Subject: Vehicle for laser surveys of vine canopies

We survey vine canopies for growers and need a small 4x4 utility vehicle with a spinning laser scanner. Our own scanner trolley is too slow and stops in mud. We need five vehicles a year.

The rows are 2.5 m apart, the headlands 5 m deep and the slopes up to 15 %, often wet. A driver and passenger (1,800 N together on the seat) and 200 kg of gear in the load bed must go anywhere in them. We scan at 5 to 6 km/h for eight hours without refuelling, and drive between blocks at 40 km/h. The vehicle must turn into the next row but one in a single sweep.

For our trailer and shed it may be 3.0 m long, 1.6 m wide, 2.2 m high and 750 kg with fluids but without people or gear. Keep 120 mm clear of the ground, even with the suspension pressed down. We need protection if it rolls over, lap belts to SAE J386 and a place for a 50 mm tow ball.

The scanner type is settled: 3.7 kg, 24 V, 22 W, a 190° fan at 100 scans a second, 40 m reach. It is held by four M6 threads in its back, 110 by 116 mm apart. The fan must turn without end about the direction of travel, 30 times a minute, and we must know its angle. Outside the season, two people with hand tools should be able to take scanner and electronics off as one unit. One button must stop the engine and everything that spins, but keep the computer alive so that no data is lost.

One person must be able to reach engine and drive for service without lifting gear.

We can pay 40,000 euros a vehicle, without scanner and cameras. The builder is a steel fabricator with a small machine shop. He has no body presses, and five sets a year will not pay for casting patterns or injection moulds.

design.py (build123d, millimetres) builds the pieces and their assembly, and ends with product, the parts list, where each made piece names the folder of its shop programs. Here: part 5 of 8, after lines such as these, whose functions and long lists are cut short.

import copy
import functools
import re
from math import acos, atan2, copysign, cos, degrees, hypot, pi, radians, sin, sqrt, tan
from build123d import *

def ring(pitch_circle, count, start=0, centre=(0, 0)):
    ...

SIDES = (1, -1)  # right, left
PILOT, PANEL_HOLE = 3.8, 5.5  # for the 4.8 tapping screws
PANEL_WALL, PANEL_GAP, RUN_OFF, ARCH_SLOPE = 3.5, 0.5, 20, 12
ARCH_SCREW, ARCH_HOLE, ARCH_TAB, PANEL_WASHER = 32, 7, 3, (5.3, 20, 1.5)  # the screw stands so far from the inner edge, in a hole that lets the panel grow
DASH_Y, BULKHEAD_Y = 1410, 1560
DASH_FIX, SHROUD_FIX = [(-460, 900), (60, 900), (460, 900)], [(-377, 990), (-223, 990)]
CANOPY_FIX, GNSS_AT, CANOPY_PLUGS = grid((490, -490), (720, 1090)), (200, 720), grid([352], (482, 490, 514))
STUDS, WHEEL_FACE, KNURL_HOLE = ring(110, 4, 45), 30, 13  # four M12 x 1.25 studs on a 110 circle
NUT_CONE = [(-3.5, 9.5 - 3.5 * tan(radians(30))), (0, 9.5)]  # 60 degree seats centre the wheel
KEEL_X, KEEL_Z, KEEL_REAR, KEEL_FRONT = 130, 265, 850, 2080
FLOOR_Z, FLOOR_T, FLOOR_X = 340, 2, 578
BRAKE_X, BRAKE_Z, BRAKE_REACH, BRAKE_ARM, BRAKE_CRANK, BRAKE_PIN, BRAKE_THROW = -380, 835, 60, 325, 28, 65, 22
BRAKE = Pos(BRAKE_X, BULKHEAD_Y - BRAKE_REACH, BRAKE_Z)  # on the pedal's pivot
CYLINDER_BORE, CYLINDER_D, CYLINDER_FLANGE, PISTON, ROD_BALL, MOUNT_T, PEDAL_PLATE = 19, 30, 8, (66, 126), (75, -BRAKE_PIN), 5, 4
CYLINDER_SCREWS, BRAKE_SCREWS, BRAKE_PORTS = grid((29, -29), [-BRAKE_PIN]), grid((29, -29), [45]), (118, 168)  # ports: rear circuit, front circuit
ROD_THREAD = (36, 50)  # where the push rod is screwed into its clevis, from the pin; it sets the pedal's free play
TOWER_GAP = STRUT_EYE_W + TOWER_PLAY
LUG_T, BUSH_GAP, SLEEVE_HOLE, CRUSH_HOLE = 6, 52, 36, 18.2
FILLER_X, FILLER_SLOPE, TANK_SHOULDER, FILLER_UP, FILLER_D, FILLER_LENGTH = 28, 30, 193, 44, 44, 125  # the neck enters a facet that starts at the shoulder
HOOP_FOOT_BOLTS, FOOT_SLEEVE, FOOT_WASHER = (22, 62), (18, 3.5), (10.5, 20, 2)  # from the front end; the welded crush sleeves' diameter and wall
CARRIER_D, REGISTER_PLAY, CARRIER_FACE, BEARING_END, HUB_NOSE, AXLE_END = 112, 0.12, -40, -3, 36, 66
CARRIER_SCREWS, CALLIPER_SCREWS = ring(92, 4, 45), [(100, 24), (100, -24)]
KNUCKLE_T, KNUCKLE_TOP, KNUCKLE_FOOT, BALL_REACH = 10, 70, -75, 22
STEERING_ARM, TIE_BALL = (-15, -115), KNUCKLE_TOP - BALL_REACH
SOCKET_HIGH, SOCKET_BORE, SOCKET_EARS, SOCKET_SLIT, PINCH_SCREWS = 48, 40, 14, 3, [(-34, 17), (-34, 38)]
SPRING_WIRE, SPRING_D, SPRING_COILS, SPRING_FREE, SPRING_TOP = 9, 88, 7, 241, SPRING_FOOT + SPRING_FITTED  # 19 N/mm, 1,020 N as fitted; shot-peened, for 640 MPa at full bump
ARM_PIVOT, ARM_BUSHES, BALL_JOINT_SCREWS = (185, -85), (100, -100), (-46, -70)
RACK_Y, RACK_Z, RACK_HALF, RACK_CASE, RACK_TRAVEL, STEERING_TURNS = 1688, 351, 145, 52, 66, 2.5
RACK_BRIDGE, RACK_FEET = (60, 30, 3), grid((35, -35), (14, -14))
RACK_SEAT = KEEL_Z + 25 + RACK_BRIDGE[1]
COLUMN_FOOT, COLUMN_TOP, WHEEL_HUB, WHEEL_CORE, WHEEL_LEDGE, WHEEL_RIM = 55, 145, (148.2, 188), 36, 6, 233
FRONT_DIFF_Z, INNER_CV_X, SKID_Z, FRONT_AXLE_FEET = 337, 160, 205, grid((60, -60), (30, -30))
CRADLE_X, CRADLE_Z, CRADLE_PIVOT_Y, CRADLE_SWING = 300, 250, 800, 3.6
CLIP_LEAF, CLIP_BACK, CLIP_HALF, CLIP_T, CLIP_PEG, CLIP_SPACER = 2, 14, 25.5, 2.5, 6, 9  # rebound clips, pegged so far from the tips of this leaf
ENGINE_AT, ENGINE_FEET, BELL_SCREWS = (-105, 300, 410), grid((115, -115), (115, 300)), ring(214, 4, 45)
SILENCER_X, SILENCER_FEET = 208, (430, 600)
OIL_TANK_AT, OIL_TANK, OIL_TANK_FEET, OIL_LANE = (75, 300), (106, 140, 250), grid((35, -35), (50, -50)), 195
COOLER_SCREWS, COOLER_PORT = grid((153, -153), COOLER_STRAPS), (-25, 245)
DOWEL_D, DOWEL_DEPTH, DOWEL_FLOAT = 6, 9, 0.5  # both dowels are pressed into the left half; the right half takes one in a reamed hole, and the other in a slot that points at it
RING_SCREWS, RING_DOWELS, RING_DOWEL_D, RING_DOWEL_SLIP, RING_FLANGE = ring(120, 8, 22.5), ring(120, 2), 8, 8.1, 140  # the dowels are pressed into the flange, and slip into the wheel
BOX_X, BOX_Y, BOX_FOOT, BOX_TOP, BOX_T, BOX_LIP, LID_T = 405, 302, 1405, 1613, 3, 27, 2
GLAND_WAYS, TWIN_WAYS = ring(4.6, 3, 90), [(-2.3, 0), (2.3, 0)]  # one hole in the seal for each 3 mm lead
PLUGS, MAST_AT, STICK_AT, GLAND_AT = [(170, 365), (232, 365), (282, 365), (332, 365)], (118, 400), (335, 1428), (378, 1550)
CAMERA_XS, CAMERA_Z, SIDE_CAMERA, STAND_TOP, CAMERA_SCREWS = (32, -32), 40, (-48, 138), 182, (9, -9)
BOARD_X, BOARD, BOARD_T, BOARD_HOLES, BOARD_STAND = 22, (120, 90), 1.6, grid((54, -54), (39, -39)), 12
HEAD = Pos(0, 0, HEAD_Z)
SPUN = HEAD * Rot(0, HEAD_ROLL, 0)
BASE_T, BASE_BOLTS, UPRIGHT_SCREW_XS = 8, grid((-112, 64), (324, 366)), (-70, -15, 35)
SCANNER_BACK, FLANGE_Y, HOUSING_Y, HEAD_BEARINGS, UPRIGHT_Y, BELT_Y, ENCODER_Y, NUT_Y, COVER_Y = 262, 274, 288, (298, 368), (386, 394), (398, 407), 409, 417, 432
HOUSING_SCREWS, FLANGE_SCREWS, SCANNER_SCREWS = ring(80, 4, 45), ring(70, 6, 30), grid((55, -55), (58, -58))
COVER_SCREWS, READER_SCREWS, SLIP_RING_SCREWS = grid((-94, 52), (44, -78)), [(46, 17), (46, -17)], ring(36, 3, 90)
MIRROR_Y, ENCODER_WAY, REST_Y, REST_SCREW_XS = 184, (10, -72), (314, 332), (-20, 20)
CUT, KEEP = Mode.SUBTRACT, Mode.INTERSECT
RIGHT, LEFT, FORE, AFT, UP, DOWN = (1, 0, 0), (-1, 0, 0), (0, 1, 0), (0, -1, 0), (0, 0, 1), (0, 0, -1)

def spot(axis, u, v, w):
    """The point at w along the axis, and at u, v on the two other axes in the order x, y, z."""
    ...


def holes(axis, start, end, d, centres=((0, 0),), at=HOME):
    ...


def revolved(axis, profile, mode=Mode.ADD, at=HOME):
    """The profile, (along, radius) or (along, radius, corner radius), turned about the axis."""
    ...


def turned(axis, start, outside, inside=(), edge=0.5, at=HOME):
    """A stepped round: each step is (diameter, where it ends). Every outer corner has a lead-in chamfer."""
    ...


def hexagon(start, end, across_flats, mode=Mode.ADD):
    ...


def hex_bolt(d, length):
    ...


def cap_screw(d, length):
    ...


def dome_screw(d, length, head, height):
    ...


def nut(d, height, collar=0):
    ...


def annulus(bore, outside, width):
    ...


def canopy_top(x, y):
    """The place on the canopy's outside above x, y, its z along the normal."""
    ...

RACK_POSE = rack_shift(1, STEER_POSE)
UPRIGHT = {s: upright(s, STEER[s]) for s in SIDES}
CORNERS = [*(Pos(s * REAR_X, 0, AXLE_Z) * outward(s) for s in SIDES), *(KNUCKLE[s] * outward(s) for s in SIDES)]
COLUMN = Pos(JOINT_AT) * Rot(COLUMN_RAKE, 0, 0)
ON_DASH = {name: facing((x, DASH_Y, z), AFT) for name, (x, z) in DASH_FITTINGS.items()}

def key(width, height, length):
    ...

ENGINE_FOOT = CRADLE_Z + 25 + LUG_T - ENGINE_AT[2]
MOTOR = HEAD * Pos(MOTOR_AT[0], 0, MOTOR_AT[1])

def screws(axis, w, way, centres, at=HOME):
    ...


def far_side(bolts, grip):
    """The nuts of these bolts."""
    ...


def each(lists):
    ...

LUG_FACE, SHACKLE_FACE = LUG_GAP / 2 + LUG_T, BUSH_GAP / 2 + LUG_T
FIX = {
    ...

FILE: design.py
    "Insert": {"slip ring": screws("y", COVER_Y, 1, SLIP_RING_SCREWS, HEAD), "shroud": screws("y", DASH_Y, -1, SHROUD_FIX)},
}
FIX["Locknut M12"] = {
    **{use: far_side(FIX["Bolt M12x90"][use], 2 * face) for use, face in (("arm", LUG_FACE), ("cradle", LUG_FACE), ("shackle", SHACKLE_FACE))},
    "damper": far_side(FIX["Bolt M12x90"]["damper"], 68),
    "bed": far_side(FIX["Bolt M12x90"]["bed"], 66),
    "saddle": far_side(FIX["Bolt M12x65"]["saddle"], 50),
    "strut": far_side(FIX["Bolt M12x55"]["strut"], TOWER_GAP + 2 * LUG_T),
    "guard": far_side(FIX["Bolt M12x110"]["guard"], 90),
    "ball joint": [UPRIGHT[s] * Pos(0, 0, KNUCKLE_FOOT) for s in SIDES],
    "tie rod": each(screws("z", KNUCKLE_TOP + KNUCKLE_T, 1, [(s * STEERING_ARM[0], STEERING_ARM[1])], UPRIGHT[s]) for s in SIDES),
    "steering": [COLUMN * Pos(0, 0, WHEEL_HUB[1] + 3)],
    "belt": far_side(FIX["Bolt M12x30"]["belt"], LUG_T + 3),
}
FIX["Locknut M8"] = {
    "brake": screws("y", BRAKE_REACH + MOUNT_T + CYLINDER_FLANGE, 1, CYLINDER_SCREWS, BRAKE) + screws("y", BRAKE_REACH + MOUNT_T, 1, BRAKE_SCREWS, BRAKE),
    "strut": far_side(FIX["Screw M8x40"]["strut"], 2 * SOCKET_EARS),
    "head": far_side(FIX["Screw M8x25"]["head"], BASE_T + BOX_T),
}
FIX["Locknut M6"] = {"clip": far_side(FIX["Screw M6x65"]["clip"], 2 * (CLIP_HALF + CLIP_T))}
FIX["Locknut M5"] = {
    **{use: far_side(FIX["Screw M5x16"][use], grip) for use, grip in (("lever", 4 + PANEL_WALL), ("headlamp", 4 + PANEL_WALL), ("stay", 9))},
    **{use: far_side(FIX["Screw M5x12"][use], grip) for use, grip in (("bed latch", 4), ("bottle", 5), ("relay", 3.5))},
    **{use: far_side(FIX["Screw M5x16"][use], grip) for use, grip in (("drive lever", 5.5), ("arch", PANEL_WASHER[2] + PANEL_WALL + ARCH_TAB), ("fuse box", 4 + PANEL_WALL))},
}
FIX["Locknut M20"] = {"hub": each(screws("x", HUB_NOSE + 3, 1, [(0, 0)], corner) for corner in CORNERS)}
FIX["Nut M20"] = {
    "dash": far_side(ON_DASH.values(), PANEL_WALL),
    "box": screws("z", BOX_TOP - BOX_T, -1, [*PLUGS, MAST_AT]) + [Pos(BOX_X, *STICK_AT) * Rot(0, -90, 0) * Rot(0, 0, 30)],
    "receiver": far_side([canopy_top(*GNSS_AT)], PANEL_WALL),
}


def places(name):
    return each(FIX[name].values())


def make_bolt_m12x90():
    return hex_bolt(12, 90)


def make_bolt_m12x65():
    return hex_bolt(12, 65)


def make_bolt_m12x55():
    return hex_bolt(12, 55)


def make_bolt_m12x110():
    return hex_bolt(12, 110)


def make_bolt_m12x30():
    return hex_bolt(12, 30)


def make_wheel_stud():
    with BuildPart() as part:
        turned("z", -38, [(12, -11), (KNURL_HOLE + 0.08, 0), (20, 4)], edge=0.4)
    return part.part


def make_wheel_nut():
    with BuildPart() as part:
        revolved("z", [(NUT_CONE[0][0], 0), *NUT_CONE, (1, 10), (1, 0)])
        hexagon(1, 13, 21)
        holes("z", -4, 13, 12)
    return part.part


def make_bolt_m10x50():
    return hex_bolt(10, 50)


def make_bolt_m10x25():
    return hex_bolt(10, 25)


def make_screw_m10x30():
    return cap_screw(10, 30)


def make_screw_m8x120():
    return cap_screw(8, 120)


def make_screw_m8x50():
    return cap_screw(8, 50)


def make_screw_m8x40():
    return cap_screw(8, 40)


def make_screw_m8x35():
    return cap_screw(8, 35)


def make_screw_m8x30():
    return cap_screw(8, 30)


def make_screw_m8x25():
    return cap_screw(8, 25)


def make_screw_m8x20():
    return cap_screw(8, 20)


def make_screw_m8x16():
    return cap_screw(8, 16)


def make_arm_screw():
    return dome_screw(8, 20, 14, 4.4)


def make_shoulder_screw():
    with BuildPart() as part:
        turned("z", -13, [(8, 0), (10, 10), (16, 17)], edge=0)
        hexagon(13, 17, 5, CUT)
    return part.part


def make_screw_m6x65():
    return dome_screw(6, 65, 10.5, 3.3)


def make_screw_m6x40():
    return cap_screw(6, 40)


def make_screw_m6x20():
    return cap_screw(6, 20)


def make_screw_m6x16():
    return dome_screw(6, 16, 10.5, 3.3)


def make_screw_m6x12():
    return dome_screw(6, 12, 10.5, 3.3)


def make_screw_m5x16():
    return dome_screw(5, 16, 9.5, 2.75)


def make_screw_m5x12():
    return dome_screw(5, 12, 9.5, 2.75)


def make_screw_m4x16():
    return dome_screw(4, 16, 7.6, 2.2)


def make_screw_m4x12():
    return dome_screw(4, 12, 7.6, 2.2)


def make_screw_m4x8():
    return dome_screw(4, 8, 7.6, 2.2)


def make_screw_m3x8():
    return dome_screw(3, 8, 5.7, 1.65)


def make_panel_screw():
    return dome_screw(4.8, 16, 9.1, 4)


def make_cover_screw():
    return dome_screw(4.8, 22, 9.1, 4)


def make_canopy_screw():
    return dome_screw(4.8, 55, 9.1, 4)


def make_screw_m3x6():
    return dome_screw(3, 6, 5.7, 1.65)


def make_insert():
    with BuildPart() as part:
        turned("z", -3, [(4, 0)], [(3, 0)], edge=0)
    return part.part


def make_cowl_washer():
    return annulus(6.4, 12, 1.6)


def make_foot_washer():
    return annulus(*FOOT_WASHER)


def make_panel_washer():
    return annulus(*PANEL_WASHER)


def make_standoff():
    return annulus(3, 4.2, BOARD_STAND)


def make_locknut_m12():
    return nut(12, 10.8, 3.6)


def make_locknut_m8():
    return nut(8, 6.8, 2.4)


def make_locknut_m6():
    return nut(6, 5.2, 1.8)


def make_locknut_m5():
    return nut(5, 4.7, 1.5)


def make_locknut_m20():
    return nut(20, 18, 6)


def make_nut_m20():
    return nut(20, 10)


def make_clinch_nut():
    with BuildPart() as part:
        turned("z", -0.9, [(6.4, 0), (8.7, 2)], [(5, 2)], edge=0)
    return part.part


def make_seat_screw():
    with BuildPart() as part:
        turned("z", -8, [(5, 0), (12, 6), (25, 15)])  # frees the seat by hand, for engine and battery
        holes("z", 6, 15, 6, ring(28, 6))
    return part.part


def make_hub_washer():
    return annulus(21, 37, 3)


def make_steering_washer():
    return annulus(13, 37, 3)


def make_cross_pin():
    with BuildPart() as part:
        turned("z", 0, [(6.06, 30)], [(3, 30)])  # 6.3 when free
    return part.part


def make_case_dowel():
    with BuildPart() as part:
        turned("z", 0, [(DOWEL_D, 16)])
    return part.part


def make_ring_dowel():
    with BuildPart() as part:
        turned("z", 0, [(RING_DOWEL_D, 24)])
    return part.part


def make_set_screw():
    with BuildPart() as part:
        turned("z", -5, [(4, 0)])
        hexagon(-2, 0, 2, CUT)
    return part.part


def cable_gland(ways):
    with BuildPart() as part:
        turned("z", -8, [(16, 0), (15.2, 5.5), (21.2, 22)])
        hexagon(0, 3.5, 20)
        holes("z", -8, 6, 11)
        holes("z", 6, 14, 3, ways)
        holes("z", 14, 22, 11)
    return part.part


def make_gland():
    return cable_gland(GLAND_WAYS)


def make_twin_gland():
    return cable_gland(TWIN_WAYS)


def make_gland_nut():
    with BuildPart() as part:
        hexagon(0, 4, 20)
        holes("z", 0, 4, 16)
    return part.part


def make_grommet():
    with BuildPart() as part:
        turned("z", -3, [(13.2, 0), (12, BOX_T), (16, BOX_T + 2)], [(8, BOX_T + 2)])
    return part.part


def make_harness_grommet():
    with BuildPart() as part:
        turned("z", -3, [(51.6, 0), (50, FLOOR_T), (58, FLOOR_T + 3)], [(44, FLOOR_T + 3)])
    return part.part


def make_small_key():
    return key(6, 6, 20)


def make_steering_key():
    return key(5, 5, 28)


def make_oil_plug():
    with BuildPart() as part:
        turned("z", -10, [(10, 0), (14, 4)])
        hexagon(0, 4, 5, CUT)
    return part.part


def make_breather():
    with BuildPart() as part:
        turned("z", -10, [(10, 0), (8, 9), (13, 16)])
        hexagon(0, 5, 14)
    return part.part


def make_large_key():
    return key(8, 7, 45)


def make_canopy_buffer():
    return annulus(4.6, 26, 38)


def make_canopy_washer():
    return annulus(6, 50, 5)


def make_blanking_plug():
    with BuildPart() as part:
        revolved("z", [(-7, 0), (-7, 2), (-5, PANEL_HOLE / 2 + 0.2), (0, PANEL_HOLE / 2 + 0.2), (0, 6), (2.5, 4), (2.5, 0)])
    return part.part


# ---- Materials and finishes ----
S235, S355, DC01, C45 = "mild steel S235", "structural steel S355", "steel DC01", "steel C45"
CRMO, FREE_CUTTING, AL6061, AL5052, ASA, PA12 = "alloy steel 42CrMo4", "free-cutting steel 11SMnPb30", "aluminium 6061-T6", "aluminium 5052-H32", "ASA", "PA12"
BLACK, BED_GREY, ORANGE, SILVER, BRIGHT = "#222224 paint", "#2e3033 paint", "#f4501c paint", "#b8bbc0 paint", "aluminium"
TRIM, BLACK_PLASTIC, ORANGE_PLASTIC, WHITE = "#38383c plastic", "#1e1f21 plastic", "#f4501c plastic", "#eeeae0 plastic"
VINYL, RUBBER, TYRE = "#3c3d3e plastic", "black rubber", "black rubber"
PITCH = {4: 0.7, 5: 0.8, 6: 1, 8: 1.25, 10: 1.5, 12: 1.75}


def tapped(d, axis, start, end, centres=((0, 0),), pitch=None):
    return [{"male": False, "d": d, "pitch": pitch or PITCH[d], "from": spot(axis, u, v, start), "to": spot(axis, u, v, end)} for u, v in centres]


def threaded(d, axis, start, end, pitch=None):
    return [{**tapped(d, axis, start, end, pitch=pitch)[0], "male": True}]


FRONT_DRIVE = "front-drive bevel gearbox 1:1 with dog clutch, two-piece propeller shaft and centre bearing"
SPEED_PEDAL = "speed pedal unit with return spring, push-pull cable and cam-worked throttle cable"
BRAKE_PEDAL = "pendant brake pedal unit 5:1 with clevis, return spring and lamp switch"
MASTER_CYLINDER = "tandem master cylinder, 19 mm bore, 25 mm stroke, with reservoir and push rod"
TIE_ROD = "tie rod with two ball ends M12 and clipped rack gaiter"
ENGINE = "petrol engine, liquid-cooled twin 456 cm3, 11.8 kW at 3600 rpm, with injection controller, governor, cable throttle, starter motor, alternator and air cleaner"
HYDROSTATIC = "hydrostatic transmission 21 cm3 with charge pump, relief valves, range gearbox and oil filter"
BUSH_THREAD, CAMERA_THREADS = threaded(20, "z", -16, 0, 1.5), tapped(4, "y", 0, -8, [(k, 0) for k in CAMERA_SCREWS])
PIECES = {
    "Right rear arch": {"folder": "right_rear_arch", "material": ASA, "finish": TRIM},
    "Left rear arch": {"folder": "left_rear_arch", "material": ASA, "finish": TRIM},
    "Right front arch": {"folder": "right_front_arch", "material": ASA, "finish": TRIM},
    "Left front arch": {"folder": "left_front_arch", "material": ASA, "finish": TRIM},
    "Dash": {"folder": "dash", "material": ASA, "finish": BLACK_PLASTIC},
    "Glove box": {"folder": "glove_box", "material": PA12, "finish": "#121214 plastic"},
    "Dash tray": {"folder": "dash_tray", "material": PA12, "finish": "#121214 plastic"},
    "Right cowl": {"folder": "right_cowl", "material": ASA, "finish": BLACK_PLASTIC},
    "Left cowl": {"folder": "left_cowl", "material": ASA, "finish": BLACK_PLASTIC},
    "Bonnet": {"folder": "bonnet", "material": ASA, "finish": ORANGE_PLASTIC},
    "Canopy": {"folder": "canopy", "material": ASA, "finish": "#55545a plastic"},
    "Front tyre": {"bought": "tyre 24 x 9-12, block tread", "finish": TYRE, "grams": 7600, "material": "rubber NR"},
    "Rear tyre": {"bought": "tyre 24 x 11-12, block tread", "finish": TYRE, "grams": 9200, "material": "rubber NR"},
    "Rim": {"bought": "steel wheel 12 x 7, 4 cone seats on 110", "finish": "#38383a paint", "grams": 4800},
    "Tyre valve": {"bought": "snap-in tubeless tyre valve TR413 with cap", "finish": RUBBER, "grams": 9, "material": "rubber EPDM"},
    "Keel rail": {"folder": "keel_rail", "material": S355, "finish": BLACK},
    "Floor bearer": {"folder": "floor_bearer", "material": S355, "finish": BLACK},
    "Nose beam": {"folder": "nose_beam", "material": S355, "finish": BLACK},
    "Seat post": {"folder": "seat_post", "material": S355, "finish": BLACK},
    "Seat rail": {"folder": "seat_rail", "material": S355, "finish": BLACK},
    "Seat tie": {"folder": "seat_tie", "material": S235, "finish": BLACK},
    "Seat brace": {"folder": "seat_brace", "material": S355, "finish": BLACK},
    "Main cross member": {"folder": "main_cross_member", "material": S355, "finish": BLACK},
    "Upper rail": {"folder": "upper_rail", "material": S355, "finish": BLACK},
    "Rail tie": {"folder": "rail_tie", "material": S355, "finish": BLACK},
    "Rail stub": {"folder": "rail_stub", "material": S355, "finish": BLACK},
    "Rail strut": {"folder": "rail_strut", "material": S355, "finish": BLACK},
    "Belt lug": {"folder": "belt_lug", "material": S355, "finish": BLACK},
    "Pedal rail": {"folder": "pedal_rail", "material": S235, "finish": BLACK},
    "Lever plate": {"folder": "lever_plate", "material": S235, "finish": BLACK},
    "Heat shield": {"folder": "heat_shield", "material": S235, "finish": BLACK},
    "Bed pivot sleeve": {"folder": "bed_pivot_sleeve", "material": S235, "finish": BLACK},
    "Long crush tube": {"folder": "long_crush_tube", "material": S235, "finish": BLACK},
    "Short crush tube": {"folder": "short_crush_tube", "material": S235, "finish": BLACK},
    "Outrigger": {"folder": "outrigger", "material": S235, "finish": BLACK},
    "Toe rail": {"folder": "toe_rail", "material": S355, "finish": BLACK},
    "Dash beam": {"folder": "dash_beam", "material": S355, "finish": BLACK},
    "Tower post": {"folder": "tower_post", "material": S355, "finish": BLACK},
    "Tower rail": {"folder": "tower_rail", "material": S355, "finish": BLACK},
    "Strut tower": {"folder": "strut_tower", "material": S355, "finish": BLACK},
    "Rear strut tower": {"folder": "rear_strut_tower", "material": S355, "finish": BLACK},
    "Hoop foot plate": {"folder": "hoop_foot_plate", "material": S355, "finish": BLACK},
    "Arm lug": {"folder": "arm_lug", "material": S355, "finish": BLACK},
    "Second arm lug": {"folder": "second_arm_lug", "material": S355, "finish": BLACK},
    "Third arm lug": {"folder": "third_arm_lug", "material": S355, "finish": BLACK},
    "Fourth arm lug": {"folder": "fourth_arm_lug", "material": S355, "finish": BLACK},
    "Cradle lug": {"folder": "cradle_lug", "material": S355, "finish": BLACK},
    "Skid plate": {"folder": "skid_plate", "material": S235, "finish": BLACK},
    "Rack bridge": {"folder": "rack_bridge", "material": S355, "finish": BLACK},
    "Damper boss": {"folder": "damper_boss", "material": S235, "finish": BLACK},
    "Roll post": {"folder": "roll_post", "material": S355, "finish": BLACK},
    "Back rail": {"folder": "back_rail", "material": S235, "finish": BLACK},
    "Sill cleat": {"folder": "sill_cleat", "material": S235, "finish": BLACK},
    "Sill": {"folder": "sill", "material": S235, "finish": BLACK},
    "Hip guard": {"folder": "hip_guard", "material": S235, "finish": BLACK},
    "Floor": {"folder": "floor", "material": S355, "finish": BLACK},
    "Seat base": {"folder": "seat_base", "material": S235, "finish": BLACK},
    "Front deck": {"folder": "front_deck", "material": S235, "finish": BLACK},
    "Arch bracket": {"folder": "arch_bracket", "material": S235, "finish": BLACK},
    "Rear tail bracket": {"folder": "rear_tail_bracket", "material": S235, "finish": BLACK},
    "Front tail bracket": {"folder": "front_tail_bracket", "material": S235, "finish": BLACK},
    "Bonnet bracket": {"folder": "bonnet_bracket", "material": S235, "finish": BLACK},
    "Bonnet side bracket": {"folder": "bonnet_side_bracket", "material": S235, "finish": BLACK},
    "Bonnet top bracket": {"folder": "bonnet_top_bracket", "material": S235, "finish": BLACK},
    "Right lamp carrier": {"folder": "right_lamp_carrier", "material": S235, "finish": BLACK},
    "Left lamp carrier": {"folder": "left_lamp_carrier", "material": S235, "finish": BLACK},
    "Roll hoop": {"folder": "roll_hoop", "material": S355, "finish": BLACK},
    "Roof tube": {"folder": "roof_tube", "material": S355, "finish": BLACK},
    "Grab handle": {"folder": "grab_handle", "material": S235, "finish": BLACK},
    "Guard upright": {"folder": "guard_upright", "material": S235, "finish": SILVER},
    "Guard bar": {"folder": "guard_bar", "material": S235, "finish": SILVER},
    "Guard wing": {"folder": "guard_wing", "material": S235, "finish": SILVER},
    "Bed pan": {"folder": "bed_pan", "material": S235, "finish": BED_GREY},
    "Bed sill": {"folder": "bed_sill", "material": S235, "finish": BED_GREY},
    "Bed runner": {"folder": "bed_runner", "material": S355, "finish": BED_GREY},
    "Bed post": {"folder": "bed_post", "material": S235, "finish": BED_GREY},
    "Post cap": {"folder": "post_cap", "material": S235, "finish": BED_GREY},
    "Bed rail": {"folder": "bed_rail", "material": S235, "finish": BED_GREY},
    "Right bed skin": {"folder": "right_bed_skin", "material": DC01, "finish": ORANGE},
    "Left bed skin": {"folder": "left_bed_skin", "material": DC01, "finish": ORANGE},
    "Bed tie": {"folder": "bed_tie", "material": S355, "finish": BED_GREY},
    "Upper spring lug": {"folder": "upper_spring_lug", "material": S355, "finish": BED_GREY},
    "Lower spring lug": {"folder": "lower_spring_lug", "material": S355, "finish": BLACK},
    "Gas spring": {"bought": "gas spring 14/28, 1,300 N, 120 mm stroke, eyes 10", "finish": BLACK, "grams": 480},
    "Gas spring rod": {"bought": "gas spring 14/28, 1,300 N, 120 mm stroke, eyes 10", "finish": "chrome", "grams": 330},
    "Bed keeper": {"folder": "bed_keeper", "material": S355, "finish": BLACK},
    "Headboard": {"folder": "headboard", "material": S235, "finish": BED_GREY},
    "Headboard rim": {"folder": "headboard_rim", "material": S235, "finish": BED_GREY},
    "Headboard bead": {"folder": "headboard_bead", "material": S235, "finish": BED_GREY},
    "Lift handle": {"folder": "lift_handle", "material": S235, "finish": BED_GREY},
    "Handle plate": {"folder": "handle_plate", "material": S235, "finish": BED_GREY},
    "Bed lug": {"folder": "bed_lug", "material": S355, "finish": BED_GREY},
    "Gate hinge ear": {"folder": "gate_hinge_ear", "material": S355, "finish": BED_GREY},
    "Latch keeper": {"folder": "latch_keeper", "material": S355, "finish": BED_GREY},
    "Gate skin": {"folder": "gate_skin", "material": DC01, "finish": ORANGE},
    "Gate rail": {"folder": "gate_rail", "material": S235, "finish": ORANGE},
    "Gate liner": {"folder": "gate_liner", "material": DC01, "finish": ORANGE},
    "Gate end": {"folder": "gate_end", "material": S235, "finish": ORANGE},
    "Gate boss": {"folder": "gate_boss", "material": S235, "finish": ORANGE},
    "Latch case": {"bought": "spring bolt latch 8 mm", "finish": ORANGE, "grams": 70},
    "Latch bolt": {"bought": "spring bolt latch 8 mm", "finish": "blackened steel", "grams": 55},
    "Stay eye": {"bought": "swaged eye of a 3 mm wire rope stay", "finish": "blackened steel", "grams": 8},
    "Bed pad": {"bought": "rubber buffer 40 x 11", "finish": RUBBER, "grams": 18, "material": "rubber NR"},
    "Tail lamp": {"bought": "LED stop and tail lamp 12 V 3 W", "finish": "#7d1620 plastic", "grams": 160},
    "Lamp housing": {"folder": "lamp_housing", "material": PA12, "finish": TRIM},
    "Headlamp": {"bought": "headlamp 12 V 35 W", "finish": "#e4e8ec plastic", "grams": 420},
    "Seat pan": {"folder": "seat_pan", "material": S235, "finish": BLACK},
    "Seat hook": {"folder": "seat_hook", "material": S235, "finish": BLACK},
    "Seat cushion": {"folder": "seat_cushion", "material": "foam", "finish": VINYL},
    "Backrest pan": {"folder": "backrest_pan", "material": S235, "finish": BLACK},
    "Backrest": {"folder": "backrest", "material": "foam", "finish": VINYL},
    "Belt reel": {"bought": "retracting lap belt SAE J386", "finish": BLACK_PLASTIC, "grams": 620},
    "Belt buckle": {"bought": "lap belt buckle on a stalk SAE J386", "finish": BLACK_PLASTIC, "grams": 240},
    "Fuel tank": {"folder": "fuel_tank", "material": "HDPE", "finish": BLACK_PLASTIC},
    "Filler": {"bought": "angled filler neck 44 with four-hole flange", "finish": BLACK_PLASTIC, "grams": 110, "threads": threaded(FILLER_D, "z", FILLER_LENGTH, FILLER_LENGTH - 18, 3)},
    "Fuel cap": {"bought": "sealed screw-on fuel cap 44", "finish": BLACK_PLASTIC, "grams": 40, "threads": tapped(FILLER_D, "z", -14, 0, pitch=3)},
    "Fuel pump": {"bought": "flanged in-tank fuel pump 12 V 30 W with level sender and roll-over vent valve", "finish": BLACK_PLASTIC, "grams": 450},
    "Pump gasket": {"bought": "fuel pump gasket 50 x 84 x 2", "finish": RUBBER, "grams": 8, "material": "rubber NBR"},
    "Tank insert": {"bought": "closed-end knurled brass insert M5 x 10", "finish": "brass", "grams": 3, "threads": tapped(5, "z", 0, -8.5)},
    "Vent outlet": {"bought": "barbed push-in vent nipple 12 with flame screen", "finish": BLACK_PLASTIC, "grams": 5},
    "Shield grommet": {"bought": "push-in rubber grommet 19 x 24 for 1.5 mm sheet", "finish": RUBBER, "grams": 3, "material": "rubber NBR"},
    "Tank grommet": {"bought": "barbed fuel tank grommet 44 x 50", "finish": RUBBER, "grams": 12, "material": "rubber NBR"},
    "Tank strap": {"folder": "tank_strap", "material": S235, "finish": BLACK},
    "Battery": {"bought": "lead-acid battery 12 V 35 Ah with 20 A and 30 A fuses", "finish": BLACK_PLASTIC, "grams": 10500},
    "Battery strap": {"folder": "battery_strap", "material": S235, "finish": BLACK},
    "Sensor relay": {"bought": "sealed relay 12 V 40 A with socket, normally open", "finish": BLACK_PLASTIC, "grams": 55},
    "Kerb": {"folder": "kerb", "material": S235, "finish": BLACK},
    "Hub": {"folder": "hub", "material": C45, "finish": "blackened steel"},
    "Bearing carrier": {"folder": "bearing_carrier", "material": C45, "finish": "blackened steel"},
    "Hub bearing outer": {"bought": "sealed double-row hub bearing 40 x 72 x 37", "finish": "steel", "grams": 330},
    "Hub bearing inner": {"bought": "sealed double-row hub bearing 40 x 72 x 37", "finish": "steel", "grams": 230},
    "Brake disc": {"bought": "brake disc 220 x 4", "finish": "steel", "grams": 1900},
    "Calliper": {"bought": "hydraulic brake calliper with 30 mm piston, bleed screw and pads", "finish": "dark grey paint", "grams": 1100, "threads": tapped(8, "x", CARRIER_FACE, CARRIER_FACE + 20, CALLIPER_SCREWS)},
    "Rear calliper": {"bought": "hydraulic brake calliper with 30 mm piston, bleed screw, pads and cable-worked parking cam", "finish": "dark grey paint", "grams": 1400, "threads": tapped(8, "x", CARRIER_FACE, CARRIER_FACE + 20, CALLIPER_SCREWS)},
    "Right knuckle": {"folder": "right_knuckle", "material": S355, "finish": BLACK},
    "Left knuckle": {"folder": "left_knuckle", "material": S355, "finish": BLACK},
    "Strut socket": {"folder": "strut_socket", "material": S355, "finish": BLACK},
    "Strut body": {"bought": "suspension strut, 100 mm stroke", "finish": BLACK, "grams": 2300},
    "Strut rod": {"bought": "suspension strut, 100 mm stroke", "finish": "chrome", "grams": 420, "threads": threaded(12, "z", SPRING_TOP + 8, SPRING_TOP - 6)},
    "Strut mount": {"bought": "strut top mount with rubber eye", "finish": BLACK, "grams": 480, "threads": tapped(12, "z", SPRING_TOP - 6, SPRING_TOP + 12)},
    "Strut bearing": {"bought": "sealed needle thrust bearing with washers 70 x 95 x 6", "finish": "steel", "grams": 110},
    "Bump stop": {"bought": "progressive strut bump stop 54 x 82", "finish": RUBBER, "grams": 150, "material": "rubber NR"},
    "Coil spring": {"folder": "coil_spring", "material": "spring steel", "finish": BLACK},
    "Lower arm": {"folder": "lower_arm", "material": S355, "finish": BLACK},
    "Pivot sleeve": {"folder": "pivot_sleeve", "material": S235, "finish": BLACK},
    "Pivot bush": {"folder": "pivot_bush", "material": "acetal (POM)", "finish": BLACK_PLASTIC},
    "Pivot spacer": {"folder": "pivot_spacer", "material": "stainless steel 303", "finish": "stainless steel"},
    "Ball joint cup": {"bought": "bolt-on ball joint M12", "finish": "zinc steel", "grams": 260, "threads": tapped(8, "z", -4, -18, [(x, 0) for x in BALL_JOINT_SCREWS])},

    "Ball joint stud": {"bought": "bolt-on ball joint M12", "finish": "steel", "grams": 100, "threads": threaded(12, "z", BALL_REACH + 26, BALL_REACH + 4)},
    "Rack housing": {"bought": "rack and pinion steering gearbox, 132 mm in 2.5 turns", "finish": "aluminium", "grams": 1300, "threads": tapped(8, "z", RACK_SEAT - RACK_Z, -12.5, RACK_FEET)},
    "Rack bar": {"bought": "rack and pinion steering gearbox, 132 mm in 2.5 turns", "finish": "steel", "grams": 900, "threads": [tapped(12, "x", s * (RACK_HALF - 19), s * (RACK_HALF - 39))[0] for s in SIDES]},
    "Steering pinion": {"bought": "rack and pinion steering gearbox, 132 mm in 2.5 turns", "finish": "steel", "grams": 130},
    "Tie rod": {"bought": TIE_ROD, "finish": BLACK, "grams": 480},
    "Right rack gaiter": {"bought": TIE_ROD, "finish": RUBBER, "grams": 70, "material": "rubber CR"},
    "Left rack gaiter": {"bought": TIE_ROD, "finish": RUBBER, "grams": 70, "material": "rubber CR"},
    "Rack end stud": {"bought": TIE_ROD, "finish": "steel", "grams": 85, "threads": threaded(12, "x", -34, -19)},
    "Tie rod stud": {"bought": TIE_ROD, "finish": "steel", "grams": 100, "threads": threaded(12, "z", BALL_REACH + 26, BALL_REACH + 4)},
    "Column post": {"folder": "column_post", "material": S355, "finish": BLACK},
    "Column bracket": {"folder": "column_bracket", "material": S355, "finish": BLACK},
    "Column gusset": {"folder": "column_gusset", "material": S355, "finish": BLACK},
    "Column tube": {"folder": "column_tube", "material": S235, "finish": BLACK},
    "Column bush": {"folder": "column_bush", "material": "acetal (POM)", "finish": BLACK_PLASTIC},
    "Steering shaft": {"folder": "steering_shaft", "material": C45, "finish": "blackened steel", "threads": threaded(12, "z", WHEEL_HUB[1] + 19, WHEEL_HUB[1] + 2)},
    "Steering wheel": {"folder": "steering_wheel", "material": PA12, "finish": BLACK_PLASTIC},
    "Wheel core": {"folder": "wheel_core", "material": C45, "finish": "blackened steel"},
    "Yoke": {"bought": "pair of steering universal joints, 16 mm bores, one with a double-D slip yoke", "finish": "zinc steel", "grams": 150},
    "Slip yoke": {"bought": "pair of steering universal joints, 16 mm bores, one with a double-D slip yoke", "finish": "zinc steel", "grams": 300},
    "Yoke cross": {"bought": "pair of steering universal joints, 16 mm bores, one with a double-D slip yoke", "finish": "steel", "grams": 40},
    "Lower shaft": {"folder": "lower_shaft", "material": C45, "finish": "blackened steel"},
    "Column shroud": {"folder": "column_shroud", "material": PA12, "finish": BLACK_PLASTIC},
    "Dash stay": {"folder": "dash_stay", "material": S235, "finish": BLACK},
    "Meter": {"bought": "hour meter, fuel gauge and warning lamp cluster 12 V 2 W", "finish": BLACK_PLASTIC, "grams": 220, "threads": BUSH_THREAD},
    "Key switch": {"bought": "key switch 12 V 30 A", "finish": "chrome", "grams": 90, "threads": BUSH_THREAD},
    "Stop button": {"bought": "latching stop button 24 V 10 A, two normally closed poles", "finish": "red plastic", "grams": 60, "threads": BUSH_THREAD},
    "Lever gate": {"bought": "range lever with detents and push-pull cable", "finish": BLACK_PLASTIC, "grams": 260},
    "Range lever": {"bought": "range lever with detents and push-pull cable", "finish": "#e08a2c plastic", "grams": 90},
    "Drive lever gate": {"bought": "two- and four-wheel drive lever with detents and push-pull cable", "finish": BLACK_PLASTIC, "grams": 260},
    "Drive lever": {"bought": "two- and four-wheel drive lever with detents and push-pull cable", "finish": BLACK_PLASTIC, "grams": 90},
    "Parking ratchet": {"bought": "parking brake lever with ratchet, equaliser and two cables", "finish": BLACK, "grams": 520},
    "Parking lever": {"bought": "parking brake lever with ratchet, equaliser and two cables", "finish": BLACK_PLASTIC, "grams": 380},
    "Pedal base": {"bought": SPEED_PEDAL, "finish": BLACK, "grams": 700},
    "Pedal": {"bought": SPEED_PEDAL, "finish": RUBBER, "grams": 300},
    "Brake pedal base": {"bought": BRAKE_PEDAL, "finish": BLACK, "grams": 850},
    "Brake pedal": {"bought": BRAKE_PEDAL, "finish": BLACK, "grams": 1000},
    "Pedal clevis": {"bought": BRAKE_PEDAL, "finish": "zinc steel", "grams": 50, "threads": tapped(8, "y", ROD_THREAD[1], ROD_THREAD[0] - 4)},
    "Push rod": {"bought": MASTER_CYLINDER, "finish": "zinc steel", "grams": 25, "threads": threaded(8, "y", ROD_THREAD[0], ROD_THREAD[1] + 10)},
    "Master cylinder": {"bought": MASTER_CYLINDER, "finish": "aluminium", "grams": 520},
    "Master piston": {"bought": MASTER_CYLINDER, "finish": "aluminium", "grams": 60},
    "Fuse box": {"bought": "panel fuse box 12 V with lid and nine mini blade fuses, 2 to 10 A", "finish": BLACK_PLASTIC, "grams": 90},
    "Front axle case": {"bought": "front differential gearbox 2.95:1 with CV half-shafts", "finish": "aluminium", "grams": 6500, "threads": tapped(8, "z", SKID_Z + 4 - FRONT_DIFF_Z, SKID_Z + 22 - FRONT_DIFF_Z, FRONT_AXLE_FEET)},
    "Front pinion": {"bought": "front differential gearbox 2.95:1 with CV half-shafts", "finish": "steel", "grams": 1000},
    "Front crown wheel": {"bought": "front differential gearbox 2.95:1 with CV half-shafts", "finish": "steel", "grams": 3600},
    "Inner CV joint": {"bought": "front differential gearbox 2.95:1 with CV half-shafts", "finish": "blackened steel", "grams": 1300},
    "Half-shaft": {"bought": "front differential gearbox 2.95:1 with CV half-shafts", "finish": RUBBER, "grams": 1300},
    "Outer CV joint": {"bought": "front differential gearbox 2.95:1 with CV half-shafts", "finish": "blackened steel", "grams": 1200, "threads": threaded(20, "x", AXLE_END, HUB_NOSE - 3, 1.5)},
    "Rear propeller shaft": {"bought": FRONT_DRIVE, "finish": BLACK, "grams": 2600},
    "Front propeller shaft": {"bought": FRONT_DRIVE, "finish": BLACK, "grams": 2900},
    "Centre bearing": {"bought": FRONT_DRIVE, "finish": BLACK, "grams": 380},
    "Bearing pad": {"folder": "bearing_pad", "material": S235, "finish": BLACK},
    "Cradle rail": {"folder": "cradle_rail", "material": S355, "finish": BLACK},
    "Cradle post": {"folder": "cradle_post", "material": S355, "finish": BLACK},
    "Cradle tie": {"folder": "cradle_tie", "material": S355, "finish": BLACK},
    "Hitch beam": {"folder": "hitch_beam", "material": S355, "finish": BLACK},
    "Bow tube": {"folder": "bow_tube", "material": S235, "finish": BLACK},
    "V brace": {"folder": "v_brace", "material": S355, "finish": BLACK},
    "Hitch plate": {"folder": "hitch_plate", "material": S355, "finish": BLACK},
    "Engine plate": {"folder": "engine_plate", "material": S355, "finish": BLACK},
    "Spring seat": {"folder": "spring_seat", "material": S355, "finish": BLACK},
    "Short leaf": {"folder": "short_leaf", "material": CRMO, "finish": BLACK},
    "Second leaf": {"folder": "second_leaf", "material": CRMO, "finish": BLACK},
    "Middle leaf": {"folder": "middle_leaf", "material": CRMO, "finish": BLACK},
    "Fourth leaf": {"folder": "fourth_leaf", "material": CRMO, "finish": BLACK},
    "Main leaf": {"folder": "main_leaf", "material": CRMO, "finish": BLACK},
    "Rebound clip": {"bought": "bolt-type rebound clip for 50 mm leaves, with knurled peg", "finish": "zinc steel", "grams": 45},
    "Clip spacer": {"bought": "steel spacer tube 6.4 x 9 x 51", "finish": "zinc steel", "grams": 13},
    "Eye bush": {"bought": "rubber spring-eye bush 18 x 30 x 52", "finish": RUBBER, "grams": 30, "material": "rubber NR"},
    "Leaf clamp": {"folder": "leaf_clamp", "material": S355, "finish": BLACK},
    "Axle buffer": {"bought": "conical rubber buffer 50 x 65 with M8 stud", "finish": RUBBER, "grams": 130, "material": "rubber NR", "threads": threaded(8, "z", -9, 0)},
    "Shackle": {"folder": "shackle", "material": S355, "finish": BLACK},
    "Damper body": {"bought": "telescopic damper, 465 mm between eyes", "finish": BLACK, "grams": 1000},
    "Damper rod": {"bought": "telescopic damper, 465 mm between eyes", "finish": "chrome", "grams": 350},
    "Eye sleeve": {"folder": "eye_sleeve", "material": FREE_CUTTING, "finish": "zinc steel"},
    "Right gear case": {"folder": "right_gear_case", "material": AL6061, "finish": "aluminium"},
    "Left gear case": {"folder": "left_gear_case", "material": AL6061, "finish": "aluminium"},
    "Input shaft": {"folder": "input_shaft", "material": CRMO, "finish": "steel"},
    "Countershaft": {"folder": "countershaft", "material": CRMO, "finish": "steel"},
    "First wheel": {"folder": "first_wheel", "material": CRMO, "finish": "steel"},
    "Wheel spacer": {"folder": "wheel_spacer", "material": FREE_CUTTING, "finish": "steel"},
    "Final wheel": {"folder": "final_wheel", "material": CRMO, "finish": "steel"},
    "Differential cage": {"bought": "self-locking bevel differential gearbox", "finish": "steel", "grams": 3600},
    "Side gear": {"bought": "self-locking bevel differential gearbox", "finish": "steel", "grams": 450},
    "Gear bearing outer": {"bought": "ball bearing 6205 C3, 25 x 52 x 15", "finish": "steel", "grams": 90},
    "Gear bearing inner": {"bought": "ball bearing 6205 C3, 25 x 52 x 15", "finish": "steel", "grams": 40},
    "Roller bearing outer": {"bought": "cylindrical roller bearing NJ 205, 25 x 52 x 15", "finish": "steel", "grams": 70},  # an opposed pair locates the countershaft; 27 kN static each
    "Roller bearing inner": {"bought": "cylindrical roller bearing NJ 205, 25 x 52 x 15", "finish": "steel", "grams": 70},
    "Large bearing outer": {"bought": "ball bearing 6008-2RS C3, 40 x 68 x 15", "finish": "steel", "grams": 110},
    "Large bearing inner": {"bought": "ball bearing 6008-2RS C3, 40 x 68 x 15", "finish": "steel", "grams": 85},
    "Axle seal": {"bought": "shaft seal 32 x 52 x 7", "finish": RUBBER, "grams": 18, "material": "rubber NBR"},
    "Stub seal": {"bought": "shaft seal 24 x 47 x 7", "finish": RUBBER, "grams": 10, "material": "rubber NBR"},
    "Right axle tube": {"folder": "right_axle_tube", "material": S355, "finish": BLACK},
    "Left axle tube": {"folder": "left_axle_tube", "material": S355, "finish": BLACK},
    "Axle flange": {"folder": "axle_flange", "material": S355, "finish": BLACK},
    "Brake plate": {"folder": "brake_plate", "material": S355, "finish": BLACK},
    "Axle saddle": {"folder": "axle_saddle", "material": S355, "finish": BLACK},
    "Right axle shaft": {"folder": "right_axle_shaft", "material": CRMO, "finish": "blackened steel", "threads": threaded(20, "x", AXLE_END, HUB_NOSE + 1, 1.5)},
    "Left axle shaft": {"folder": "left_axle_shaft", "material": CRMO, "finish": "blackened steel", "threads": threaded(20, "x", AXLE_END, HUB_NOSE + 1, 1.5)},
    "Thrust ring": {"folder": "thrust_ring", "material": C45, "finish": "zinc steel"},
    "Take-off case": {"bought": FRONT_DRIVE, "finish": "aluminium", "grams": 2400},
    "Take-off sleeve": {"bought": FRONT_DRIVE, "finish": "steel", "grams": 600},
    "Hydrostatic case": {"bought": HYDROSTATIC, "finish": "aluminium", "grams": 16000},
    "Hydrostatic motor shaft": {"bought": HYDROSTATIC, "finish": "steel", "grams": 1500},
    "Hydrostatic pump shaft": {"bought": HYDROSTATIC, "finish": "steel", "grams": 2500},
    "Engine": {"bought": ENGINE, "finish": "#8c8f92 paint", "grams": 40000, "threads": tapped(8, "y", 0, 20, BELL_SCREWS) + tapped(8, "z", ENGINE_FOOT, ENGINE_FOOT + 18, ENGINE_FEET)},
    "Crankshaft": {"bought": ENGINE, "finish": "steel", "grams": 11000},
    "Silencer": {"bought": "silencer with header and spark arrester", "finish": "dark grey paint", "grams": 5200, "threads": tapped(8, "z", 0, 18, [(0, y) for y in SILENCER_FEET])},
    "Radiator": {"bought": "down-flow radiator with 0.9 bar cap and fan 12 V 80 W", "finish": BLACK, "grams": 5500,
                 "threads": tapped(8, "z", 0, 18, [(s * KEEL_X, 0) for s in SIDES]) + tapped(6, "y", 18, 2, COOLER_SCREWS)},
    "Oil cooler": {"bought": "oil cooler 60 W/K with cold bypass and thermoswitch for the radiator fan", "finish": BLACK, "grams": 1500},
    "Oil tank": {"bought": "hydraulic oil tank 3.5 l with filler-breather, sight glass and suction strainer", "finish": BLACK, "grams": 2100, "threads": tapped(8, "z", 0, 14, OIL_TANK_FEET)},
    "Expansion bottle": {"bought": "coolant expansion bottle 0.7 l with vented cap and dip tube", "finish": WHITE, "grams": 140},
    "Back plate": {"folder": "back_plate", "material": AL5052, "finish": "aluminium"},
    "Box top": {"folder": "box_top", "material": AL5052, "finish": "aluminium"},
    "Box bottom": {"folder": "box_bottom", "material": AL5052, "finish": "aluminium"},
    "Right box end": {"folder": "right_box_end", "material": AL5052, "finish": "aluminium"},
    "Left box end": {"folder": "left_box_end", "material": AL5052, "finish": "aluminium"},
    "Lid tab": {"folder": "lid_tab", "material": AL5052, "finish": "aluminium"},
    "Box lid": {"folder": "box_lid", "material": AL5052, "finish": "aluminium"},
    "Lid gasket": {"folder": "lid_gasket", "material": "rubber EPDM", "finish": RUBBER},
    "Clamp saddle": {"folder": "clamp_saddle", "material": AL6061, "finish": BRIGHT},
    "Clamp cap": {"folder": "clamp_cap", "material": AL6061, "finish": BRIGHT},
    "Clamp liner": {"bought": "rubber clamp liner, half shell 38 x 1.5", "finish": RUBBER, "grams": 9, "material": "rubber EPDM"},
    "Clamp handle": {"bought": "screw-in carrying handle M8", "finish": "#e8641c plastic", "grams": 45, "threads": threaded(8, "z", -14, 0)},
    "Computer": {"bought": "fanless embedded computer 24 V 35 W", "finish": "dark grey paint", "grams": 1900},
    "Network switch": {"bought": "Ethernet switch and wireless access point 24 V 6 W", "finish": BLACK, "grams": 350},
    "Motor driver": {"bought": "brushless servo driver 24 V 5 A", "finish": BLACK, "grams": 120},
    "Converter": {"bought": "DC-DC converter 12 V to 24 V 150 W", "finish": "aluminium", "grams": 600},
    "Power board": {"folder": "power_board", "material": "FR4", "finish": "green plastic"},
    "Inertial unit": {"bought": "inertial measurement unit 5 V 0.5 W, 100 Hz", "finish": BLACK_PLASTIC, "grams": 20},
    "Satellite receiver": {"bought": "GNSS receiver with antenna 5 V 1 W, 10 Hz", "finish": BLACK_PLASTIC, "grams": 160, "threads": BUSH_THREAD},
    "Motor plug": {"bought": "circular connector IP67 with plug, shell 25, 9 poles, key W, 24 V 7 A", "finish": "#34383e plastic", "grams": 50, "threads": BUSH_THREAD},
    "Data plug": {"bought": "shielded circular connector IP67 with plug, shell 22, 8 poles, key X, 24 V 3 A", "finish": "#34383e plastic", "grams": 45, "threads": BUSH_THREAD},
    "Encoder plug": {"bought": "circular connector IP67 with plug, shell 19, 6 poles, key Y, 5 V 1 A", "finish": "#34383e plastic", "grams": 40, "threads": BUSH_THREAD},
    "Panel plug": {"bought": "circular connector IP67 with plug, shell 28, 2 poles, key N, 24 V 20 A", "finish": "#34383e plastic", "grams": 55, "threads": BUSH_THREAD},
    "Mast antenna": {"bought": "wireless antenna 2.4 GHz", "finish": WHITE, "grams": 90, "threads": BUSH_THREAD},
    "Stick antenna": {"bought": "wireless antenna 5 GHz", "finish": WHITE, "grams": 70, "threads": BUSH_THREAD},
    "Camera stand": {"folder": "camera_stand", "material": PA12, "finish": BLACK_PLASTIC},
    "Camera": {"bought": "machine vision camera with lens 5 V 3 W", "finish": BLACK, "grams": 190, "threads": CAMERA_THREADS},
    "Thermal camera": {"bought": "thermal camera 5 V 1 W", "finish": BLACK, "grams": 110, "threads": CAMERA_THREADS},
    "Light sensor": {"bought": "multispectral light sensor 5 V 2 W", "finish": "#4a2022 paint", "grams": 170, "threads": tapped(4, "z", 0, 8, [(3 * k, 0) for k in CAMERA_SCREWS])},
    "Head base": {"folder": "head_base", "material": AL6061, "finish": BRIGHT},
    "Head upright": {"folder": "head_upright", "material": AL6061, "finish": BRIGHT},
    "Head housing": {"folder": "head_housing", "material": AL6061, "finish": BRIGHT},
    "Head rest": {"folder": "head_rest", "material": AL6061, "finish": BRIGHT},
    "Spindle": {"folder": "spindle", "material": "stainless steel 303", "finish": "stainless steel", "threads": threaded(40, "y", NUT_Y + 10, NUT_Y + 0.5, 1.5)},
    "Bearing spacer": {"folder": "bearing_spacer", "material": "stainless steel 303", "finish": "stainless steel"},
    "Spindle seal": {"bought": "shaft seal 48 x 68 x 8", "finish": RUBBER, "grams": 25, "material": "rubber NBR"},
    "Spindle pulley": {"bought": "timing pulley 3GT, 72 teeth, bore 40 with keyway", "finish": "aluminium", "grams": 110},
    "Encoder ring": {"bought": "absolute ring encoder 16 bit 5 V", "finish": "steel", "grams": 50},
    "Encoder reader": {"bought": "read head for ring encoder 5 V", "finish": BLACK_PLASTIC, "grams": 15},
    "Lead bush": {"bought": "split rubber cable bush 5 x 10 x 8", "finish": RUBBER, "grams": 0.6, "material": "rubber EPDM"},
    "Spindle nut": {"bought": "locknut KM8, M40 x 1.5", "finish": "steel", "grams": 85, "threads": tapped(40, "y", 0, 9, pitch=1.5)},
    "Spin motor": {"bought": "brushless gear motor 24 V 50 W with Hall sensors and 33:1 planetary gearhead", "finish": BLACK, "grams": 480, "threads": tapped(4, "y", UPRIGHT_Y[0], UPRIGHT_Y[0] - 10, ring(35, 4, 45))},
    "Spin motor shaft": {"bought": "brushless gear motor 24 V 50 W with Hall sensors and 33:1 planetary gearhead", "finish": "steel", "grams": 20},
    "Motor pulley": {"bought": "timing pulley 3GT, 24 teeth, two flanges, bore 8", "finish": "aluminium", "grams": 15, "threads": tapped(4, "z", 9, 3.5, [(0, ENCODER_Y + 3)])},
    "Belt": {"bought": "timing belt 297-3GT-9", "finish": RUBBER, "grams": 8, "material": "rubber CR"},
    "Drive cover": {"folder": "drive_cover", "material": PA12, "finish": "#b9b9b6 plastic"},
    "Slip ring stator": {"bought": "capsule slip ring, 8 circuits with Ethernet, 24 V 2 A", "finish": BLACK_PLASTIC, "grams": 45},
    "Slip ring rotor": {"bought": "capsule slip ring, 8 circuits with Ethernet, 24 V 2 A", "finish": BLACK_PLASTIC, "grams": 15},
    "Rotor bush": {"bought": "rubber drive bush 8 x 25 x 10", "finish": RUBBER, "grams": 6, "material": "rubber EPDM"},
    "Scanner cradle": {"folder": "scanner_cradle", "material": AL6061, "finish": BLACK},
    "Brake mount": {"folder": "brake_mount", "material": S235, "finish": BLACK},
    "Foot sleeve": {"folder": "foot_sleeve", "material": S355, "finish": BLACK},
    "Spigot sleeve": {"folder": "spigot_sleeve", "material": S355, "finish": BLACK},
    "Fifth leaf": {"folder": "fifth_leaf", "material": CRMO, "finish": BLACK},
    "Pulley flange": {"folder": "pulley_flange", "material": AL5052, "finish": "aluminium"},
    "Dash brow": {"folder": "dash_brow", "material": PA12, "finish": BLACK_PLASTIC},
    "Bed stop": {"folder": "bed_stop", "material": S235, "finish": BLACK},
    "Cradle cross tube": {"folder": "cradle_cross_tube", "material": S355, "finish": BLACK},
    "Cradle tube cap": {"folder": "cradle_tube_cap", "material": S355, "finish": BLACK},
    "Scanner body": {"bought": "laser scanner with mirror motor, 190 deg, 100 Hz, 40 m, 24 V 22 W", "finish": "#dcd8cb paint", "grams": 3150, "threads": tapped(6, "y", SCANNER_BACK, SCANNER_BACK - 10, SCANNER_SCREWS)},
    "Scanner hood": {"bought": "laser scanner with mirror motor, 190 deg, 100 Hz, 40 m, 24 V 22 W", "finish": "#101012 plastic", "grams": 200},
    "Scanner plug": {"bought": "laser scanner with mirror motor, 190 deg, 100 Hz, 40 m, 24 V 22 W", "finish": BLACK, "grams": 200},
    "Scanner mirror": {"bought": "laser scanner with mirror motor, 190 deg, 100 Hz, 40 m, 24 V 22 W", "finish": "chrome", "grams": 150},
    "Bolt M12x90": {"bought": "ISO4017 M12x90"},
    "Bolt M12x65": {"bought": "ISO4017 M12x65"},
    "Bolt M12x55": {"bought": "ISO4017 M12x55"},
    "Bolt M12x110": {"bought": "ISO4017 M12x110"},
    "Bolt M12x30": {"bought": "ISO4017 M12x30"},
    "Wheel stud": {"bought": "knurled press-in wheel stud M12 x 1.25 x 38, class 10.9", "finish": "zinc steel", "grams": 45, "threads": threaded(12, "z", -38, -12, 1.25)},
    "Wheel nut": {"bought": "wheel nut M12 x 1.25 with 60 degree cone", "finish": "zinc steel", "grams": 30, "threads": tapped(12, "z", NUT_CONE[0][0], 13, pitch=1.25)},
    "Bolt M10x50": {"bought": "ISO4017 M10x50"},
    "Bolt M10x25": {"bought": "ISO4017 M10x25"},
    "Screw M10x30": {"bought": "ISO4762 M10x30"},
    "Screw M8x120": {"bought": "ISO4762 M8x120"},
    "Screw M8x50": {"bought": "ISO4762 M8x50"},
    "Screw M8x40": {"bought": "ISO4762 M8x40"},
    "Screw M8x35": {"bought": "ISO4762 M8x35"},
    "Screw M8x30": {"bought": "ISO4762 M8x30"},
    "Screw M8x25": {"bought": "ISO4762 M8x25"},
    "Screw M8x20": {"bought": "ISO4762 M8x20"},
    "Screw M8x16": {"bought": "ISO4762 M8x16"},
    "Arm screw": {"bought": "ISO7380 M8x20"},
    "Shoulder screw": {"bought": "shoulder screw ISO 7379 10 x 10, M8", "finish": "blackened steel", "grams": 19, "threads": threaded(8, "z", -13, 0)},
    "Screw M6x65": {"bought": "ISO7380 M6x65"},
    "Screw M6x40": {"bought": "ISO4762 M6x40"},
    "Screw M6x20": {"bought": "ISO4762 M6x20"},
    "Screw M6x16": {"bought": "ISO7380 M6x16"},
    "Screw M6x12": {"bought": "ISO7380 M6x12"},
    "Screw M5x16": {"bought": "ISO7380 M5x16"},
    "Screw M5x12": {"bought": "ISO7380 M5x12"},
    "Screw M4x16": {"bought": "ISO7380 M4x16"},
    "Screw M4x12": {"bought": "ISO7380 M4x12"},
    "Screw M4x8": {"bought": "ISO7380 M4x8"},
    "Screw M3x8": {"bought": "ISO7380 M3x8"},
    "Panel screw": {"bought": "TAPPING 4.8x16"},
    "Cover screw": {"bought": "TAPPING 4.8x22"},
    "Canopy screw": {"bought": "TAPPING 4.8x55"},
    "Screw M3x6": {"bought": "ISO7380 M3x6"},
    "Insert": {"bought": "INSERT M3x3"},
    "Cowl washer": {"bought": "ISO7089 M6"},
    "Foot washer": {"bought": "ISO7089 M10"},
    "Saddle washer": {"bought": "steel saddle washer 10.5 x 22 for 45 mm tube", "finish": "blackened steel", "grams": 9},
    "Panel washer": {"bought": "mudguard washer 5.3 x 20 x 1.5", "finish": "blackened steel", "grams": 3.4},
    "Standoff": {"bought": "STANDOFF M3x12"},
    "Locknut M12": {"bought": "ISO7040 M12"},
    "Locknut M8": {"bought": "ISO7040 M8"},
    "Locknut M6": {"bought": "ISO7040 M6"},
    "Locknut M5": {"bought": "ISO7040 M5"},
    "Locknut M20": {"bought": "ISO10511 M20x1.5"},
    "Nut M20": {"bought": "ISO4035 M20x1.5"},
    "Clinch nut": {"bought": "CLINCH M5"},
    "Seat screw": {"bought": "thumb screw M5 x 8 with locking patch", "finish": BLACK_PLASTIC, "grams": 7, "threads": threaded(5, "z", -8, 0)},
    "Hub washer": {"bought": "ISO7089 M20"},
    "Steering washer": {"bought": "wide washer ISO 7093 13 x 37 x 3", "finish": "zinc steel", "grams": 22},
    "Cross pin": {"bought": "coiled spring pin ISO 8748 6 x 30", "finish": "blackened steel", "grams": 5},
    "Case dowel": {"bought": "ISO2338 6x16"},
    "Ring dowel": {"bought": "ISO2338 8x24"},
    "Set screw": {"bought": "ISO4026 M4x5"},
    "Gland": {"bought": "cable gland M16 x 1.5 IP68 with seal for three 3 mm leads", "finish": BLACK_PLASTIC, "grams": 9, "threads": threaded(16, "z", -8, 0, 1.5)},
    "Twin gland": {"bought": "cable gland M16 x 1.5 IP68 with seal for two 3 mm leads", "finish": BLACK_PLASTIC, "grams": 9, "threads": threaded(16, "z", -8, 0, 1.5)},
    "Gland nut": {"bought": "gland locknut M16 x 1.5", "finish": BLACK_PLASTIC, "grams": 1.5, "threads": tapped(16, "z", 0, 4, pitch=1.5)},
    "Grommet": {"bought": "push-in rubber grommet 8 x 12 for 3 mm sheet", "finish": RUBBER, "grams": 1, "material": "rubber EPDM"},
    "Harness grommet": {"bought": "push-in rubber grommet 44 x 50 for 2 mm sheet", "finish": RUBBER, "grams": 8, "material": "rubber EPDM"},
    "Small key": {"bought": "parallel key DIN 6885 A 6 x 6 x 20", "finish": "steel", "grams": 5},
    "Steering key": {"bought": "parallel key DIN 6885 A 5 x 5 x 28", "finish": "steel", "grams": 5},
    "Oil plug": {"bought": "screw plug M10 with copper washer", "finish": "zinc steel", "grams": 9, "threads": threaded(10, "z", -10, 0)},
    "Breather": {"bought": "gearbox breather M10 with copper washer", "finish": "brass", "grams": 14, "threads": threaded(10, "z", -10, 0)},
    "Large key": {"bought": "parallel key DIN 6885 A 8 x 7 x 45", "finish": "steel", "grams": 19},
    "Canopy buffer": {"bought": "rubber spacer 26 x 38", "finish": RUBBER, "grams": 22, "material": "rubber EPDM"},
    "Canopy washer": {"bought": "rubber sealing washer 50 x 5", "finish": RUBBER, "grams": 11, "material": "rubber EPDM"},
    "Blanking plug": {"bought": "push-in rubber blanking plug 5.5", "finish": RUBBER, "grams": 0.4, "material": "rubber EPDM"},
}


def copies(piece, locations):
    return [location * piece for location in locations]


def names(text):
    """Copies by name: "Hub 1-2 4, Rim" gives Hub-1, Hub-2, Hub-4 and Rim-1."""
    found = []
    for entry in text.split(", "):
        piece, numbers = re.fullmatch(r"(.+?)((?: \d+(?:-\d+)?)*)", entry).groups()
        for run in numbers.split() or ["1"]:
            first, _, last = run.partition("-")
            found += [f"{piece}-{k}" for k in range(int(first), int(last or first) + 1)]
    return found


def used(fastener, use, part=slice(None)):
    """The copies of a fastener that serve this use, or a part of them, as names() reads them."""
    uses = [word for word, spots in FIX[fastener].items() for _ in spots]
    return " ".join([fastener, *[str(k) for k, word in enumerate(uses, 1) if word == use][part]])


def joined(how, pairs):
    return [[a, b, how] for these, those in pairs.items() for a in names(these) for b in names(those)]


def put(text, way=None, travel=None, **more):
    return {"put": [text] if text[0] == "@" else names(text), **({"from": way, "travel": travel} if way else {}), **more}


def group(name, *steps):
    return {"group": name, "steps": steps}


def one_by_one(fastener, use, travel):
    """Each goes in along its own axis."""
    return [put(used(fastener, use, slice(k, k + 1)), axis_of(place, UP), travel) for k, place in enumerate(FIX[fastener][use])]


def axis_of(place, way):
    return (place * Pos(way)).position - place.position


def joint(name, kind, on, moves, place, way, span=None, **more):
    """A joint at the origin of the place, about or along one of its axes."""
    return {"name": name, "type": kind, "on": on, "moves": moves, "at": place.position, "axis": axis_of(place, way), **({"range": span} if span else {}), **more}


def couple(follows, drive, ratio, between, **more):
    return {"follows": follows, "drive": drive, "ratio": ratio, "between": names(between), **more}


def stop(joint_name, at, between):
    return {"joint": joint_name, "at": at, "between": names(between)}


def cable(d, finish, *runs):
    """A run is a body and the corners of the cable's way on it; the cable sweeps round each corner."""
    corners, through = [(body, Vector(point)) for body, *points in runs for point in points], []
    for k, ((here, a), (there, b)) in enumerate(zip(corners, corners[1:])):
        way, reach = (b - a).normalized(), 25 + 6 * d
        first, last = k == 0, k == len(corners) - 2
        if (b - a).length > 2.5 * reach:
            through += [[here, a + way * (0 if first else reach), way], [there, b - way * (0 if last else reach), way]]
        else:
            through.append([here, a, way] if first else [there, b, way] if last else [here, (a + b) / 2, way])
    return {"d": d, "finish": finish, "through": through}


def plain(value):
    """The same in lists and numbers only."""
    if isinstance(value, dict):
        return {key: plain(item) for key, item in value.items()}
    return [plain(item) for item in value] if isinstance(value, (list, tuple, Vector)) else value


# ---- Mechanism ----
HANDS = [(1, "right", 1), (-1, "left", 2)]  # side, word, number of the copy
RACK_RATE = 2 * RACK_TRAVEL / (360 * STEERING_TURNS)
RACK_RANGE = [-RACK_TRAVEL - RACK_POSE, RACK_TRAVEL - RACK_POSE]
JOINTS = [
    joint("head spin", "hinge", "frame", "head", HEAD * Pos(0, HEAD_BEARINGS[0], 0), FORE),
    joint("spin motor", "hinge", "frame", "spin motor", MOTOR * Pos(0, UPRIGHT_Y[0], 0), FORE),
    joint("mirror", "hinge", "head", "mirror", SPUN * Pos(15, MIRROR_Y, 0), RIGHT),
    joint("rear suspension", "hinge", "frame", "cradle", Pos(0, CRADLE_PIVOT_Y, CRADLE_Z), RIGHT, [-CRADLE_SWING, CRADLE_SWING]),
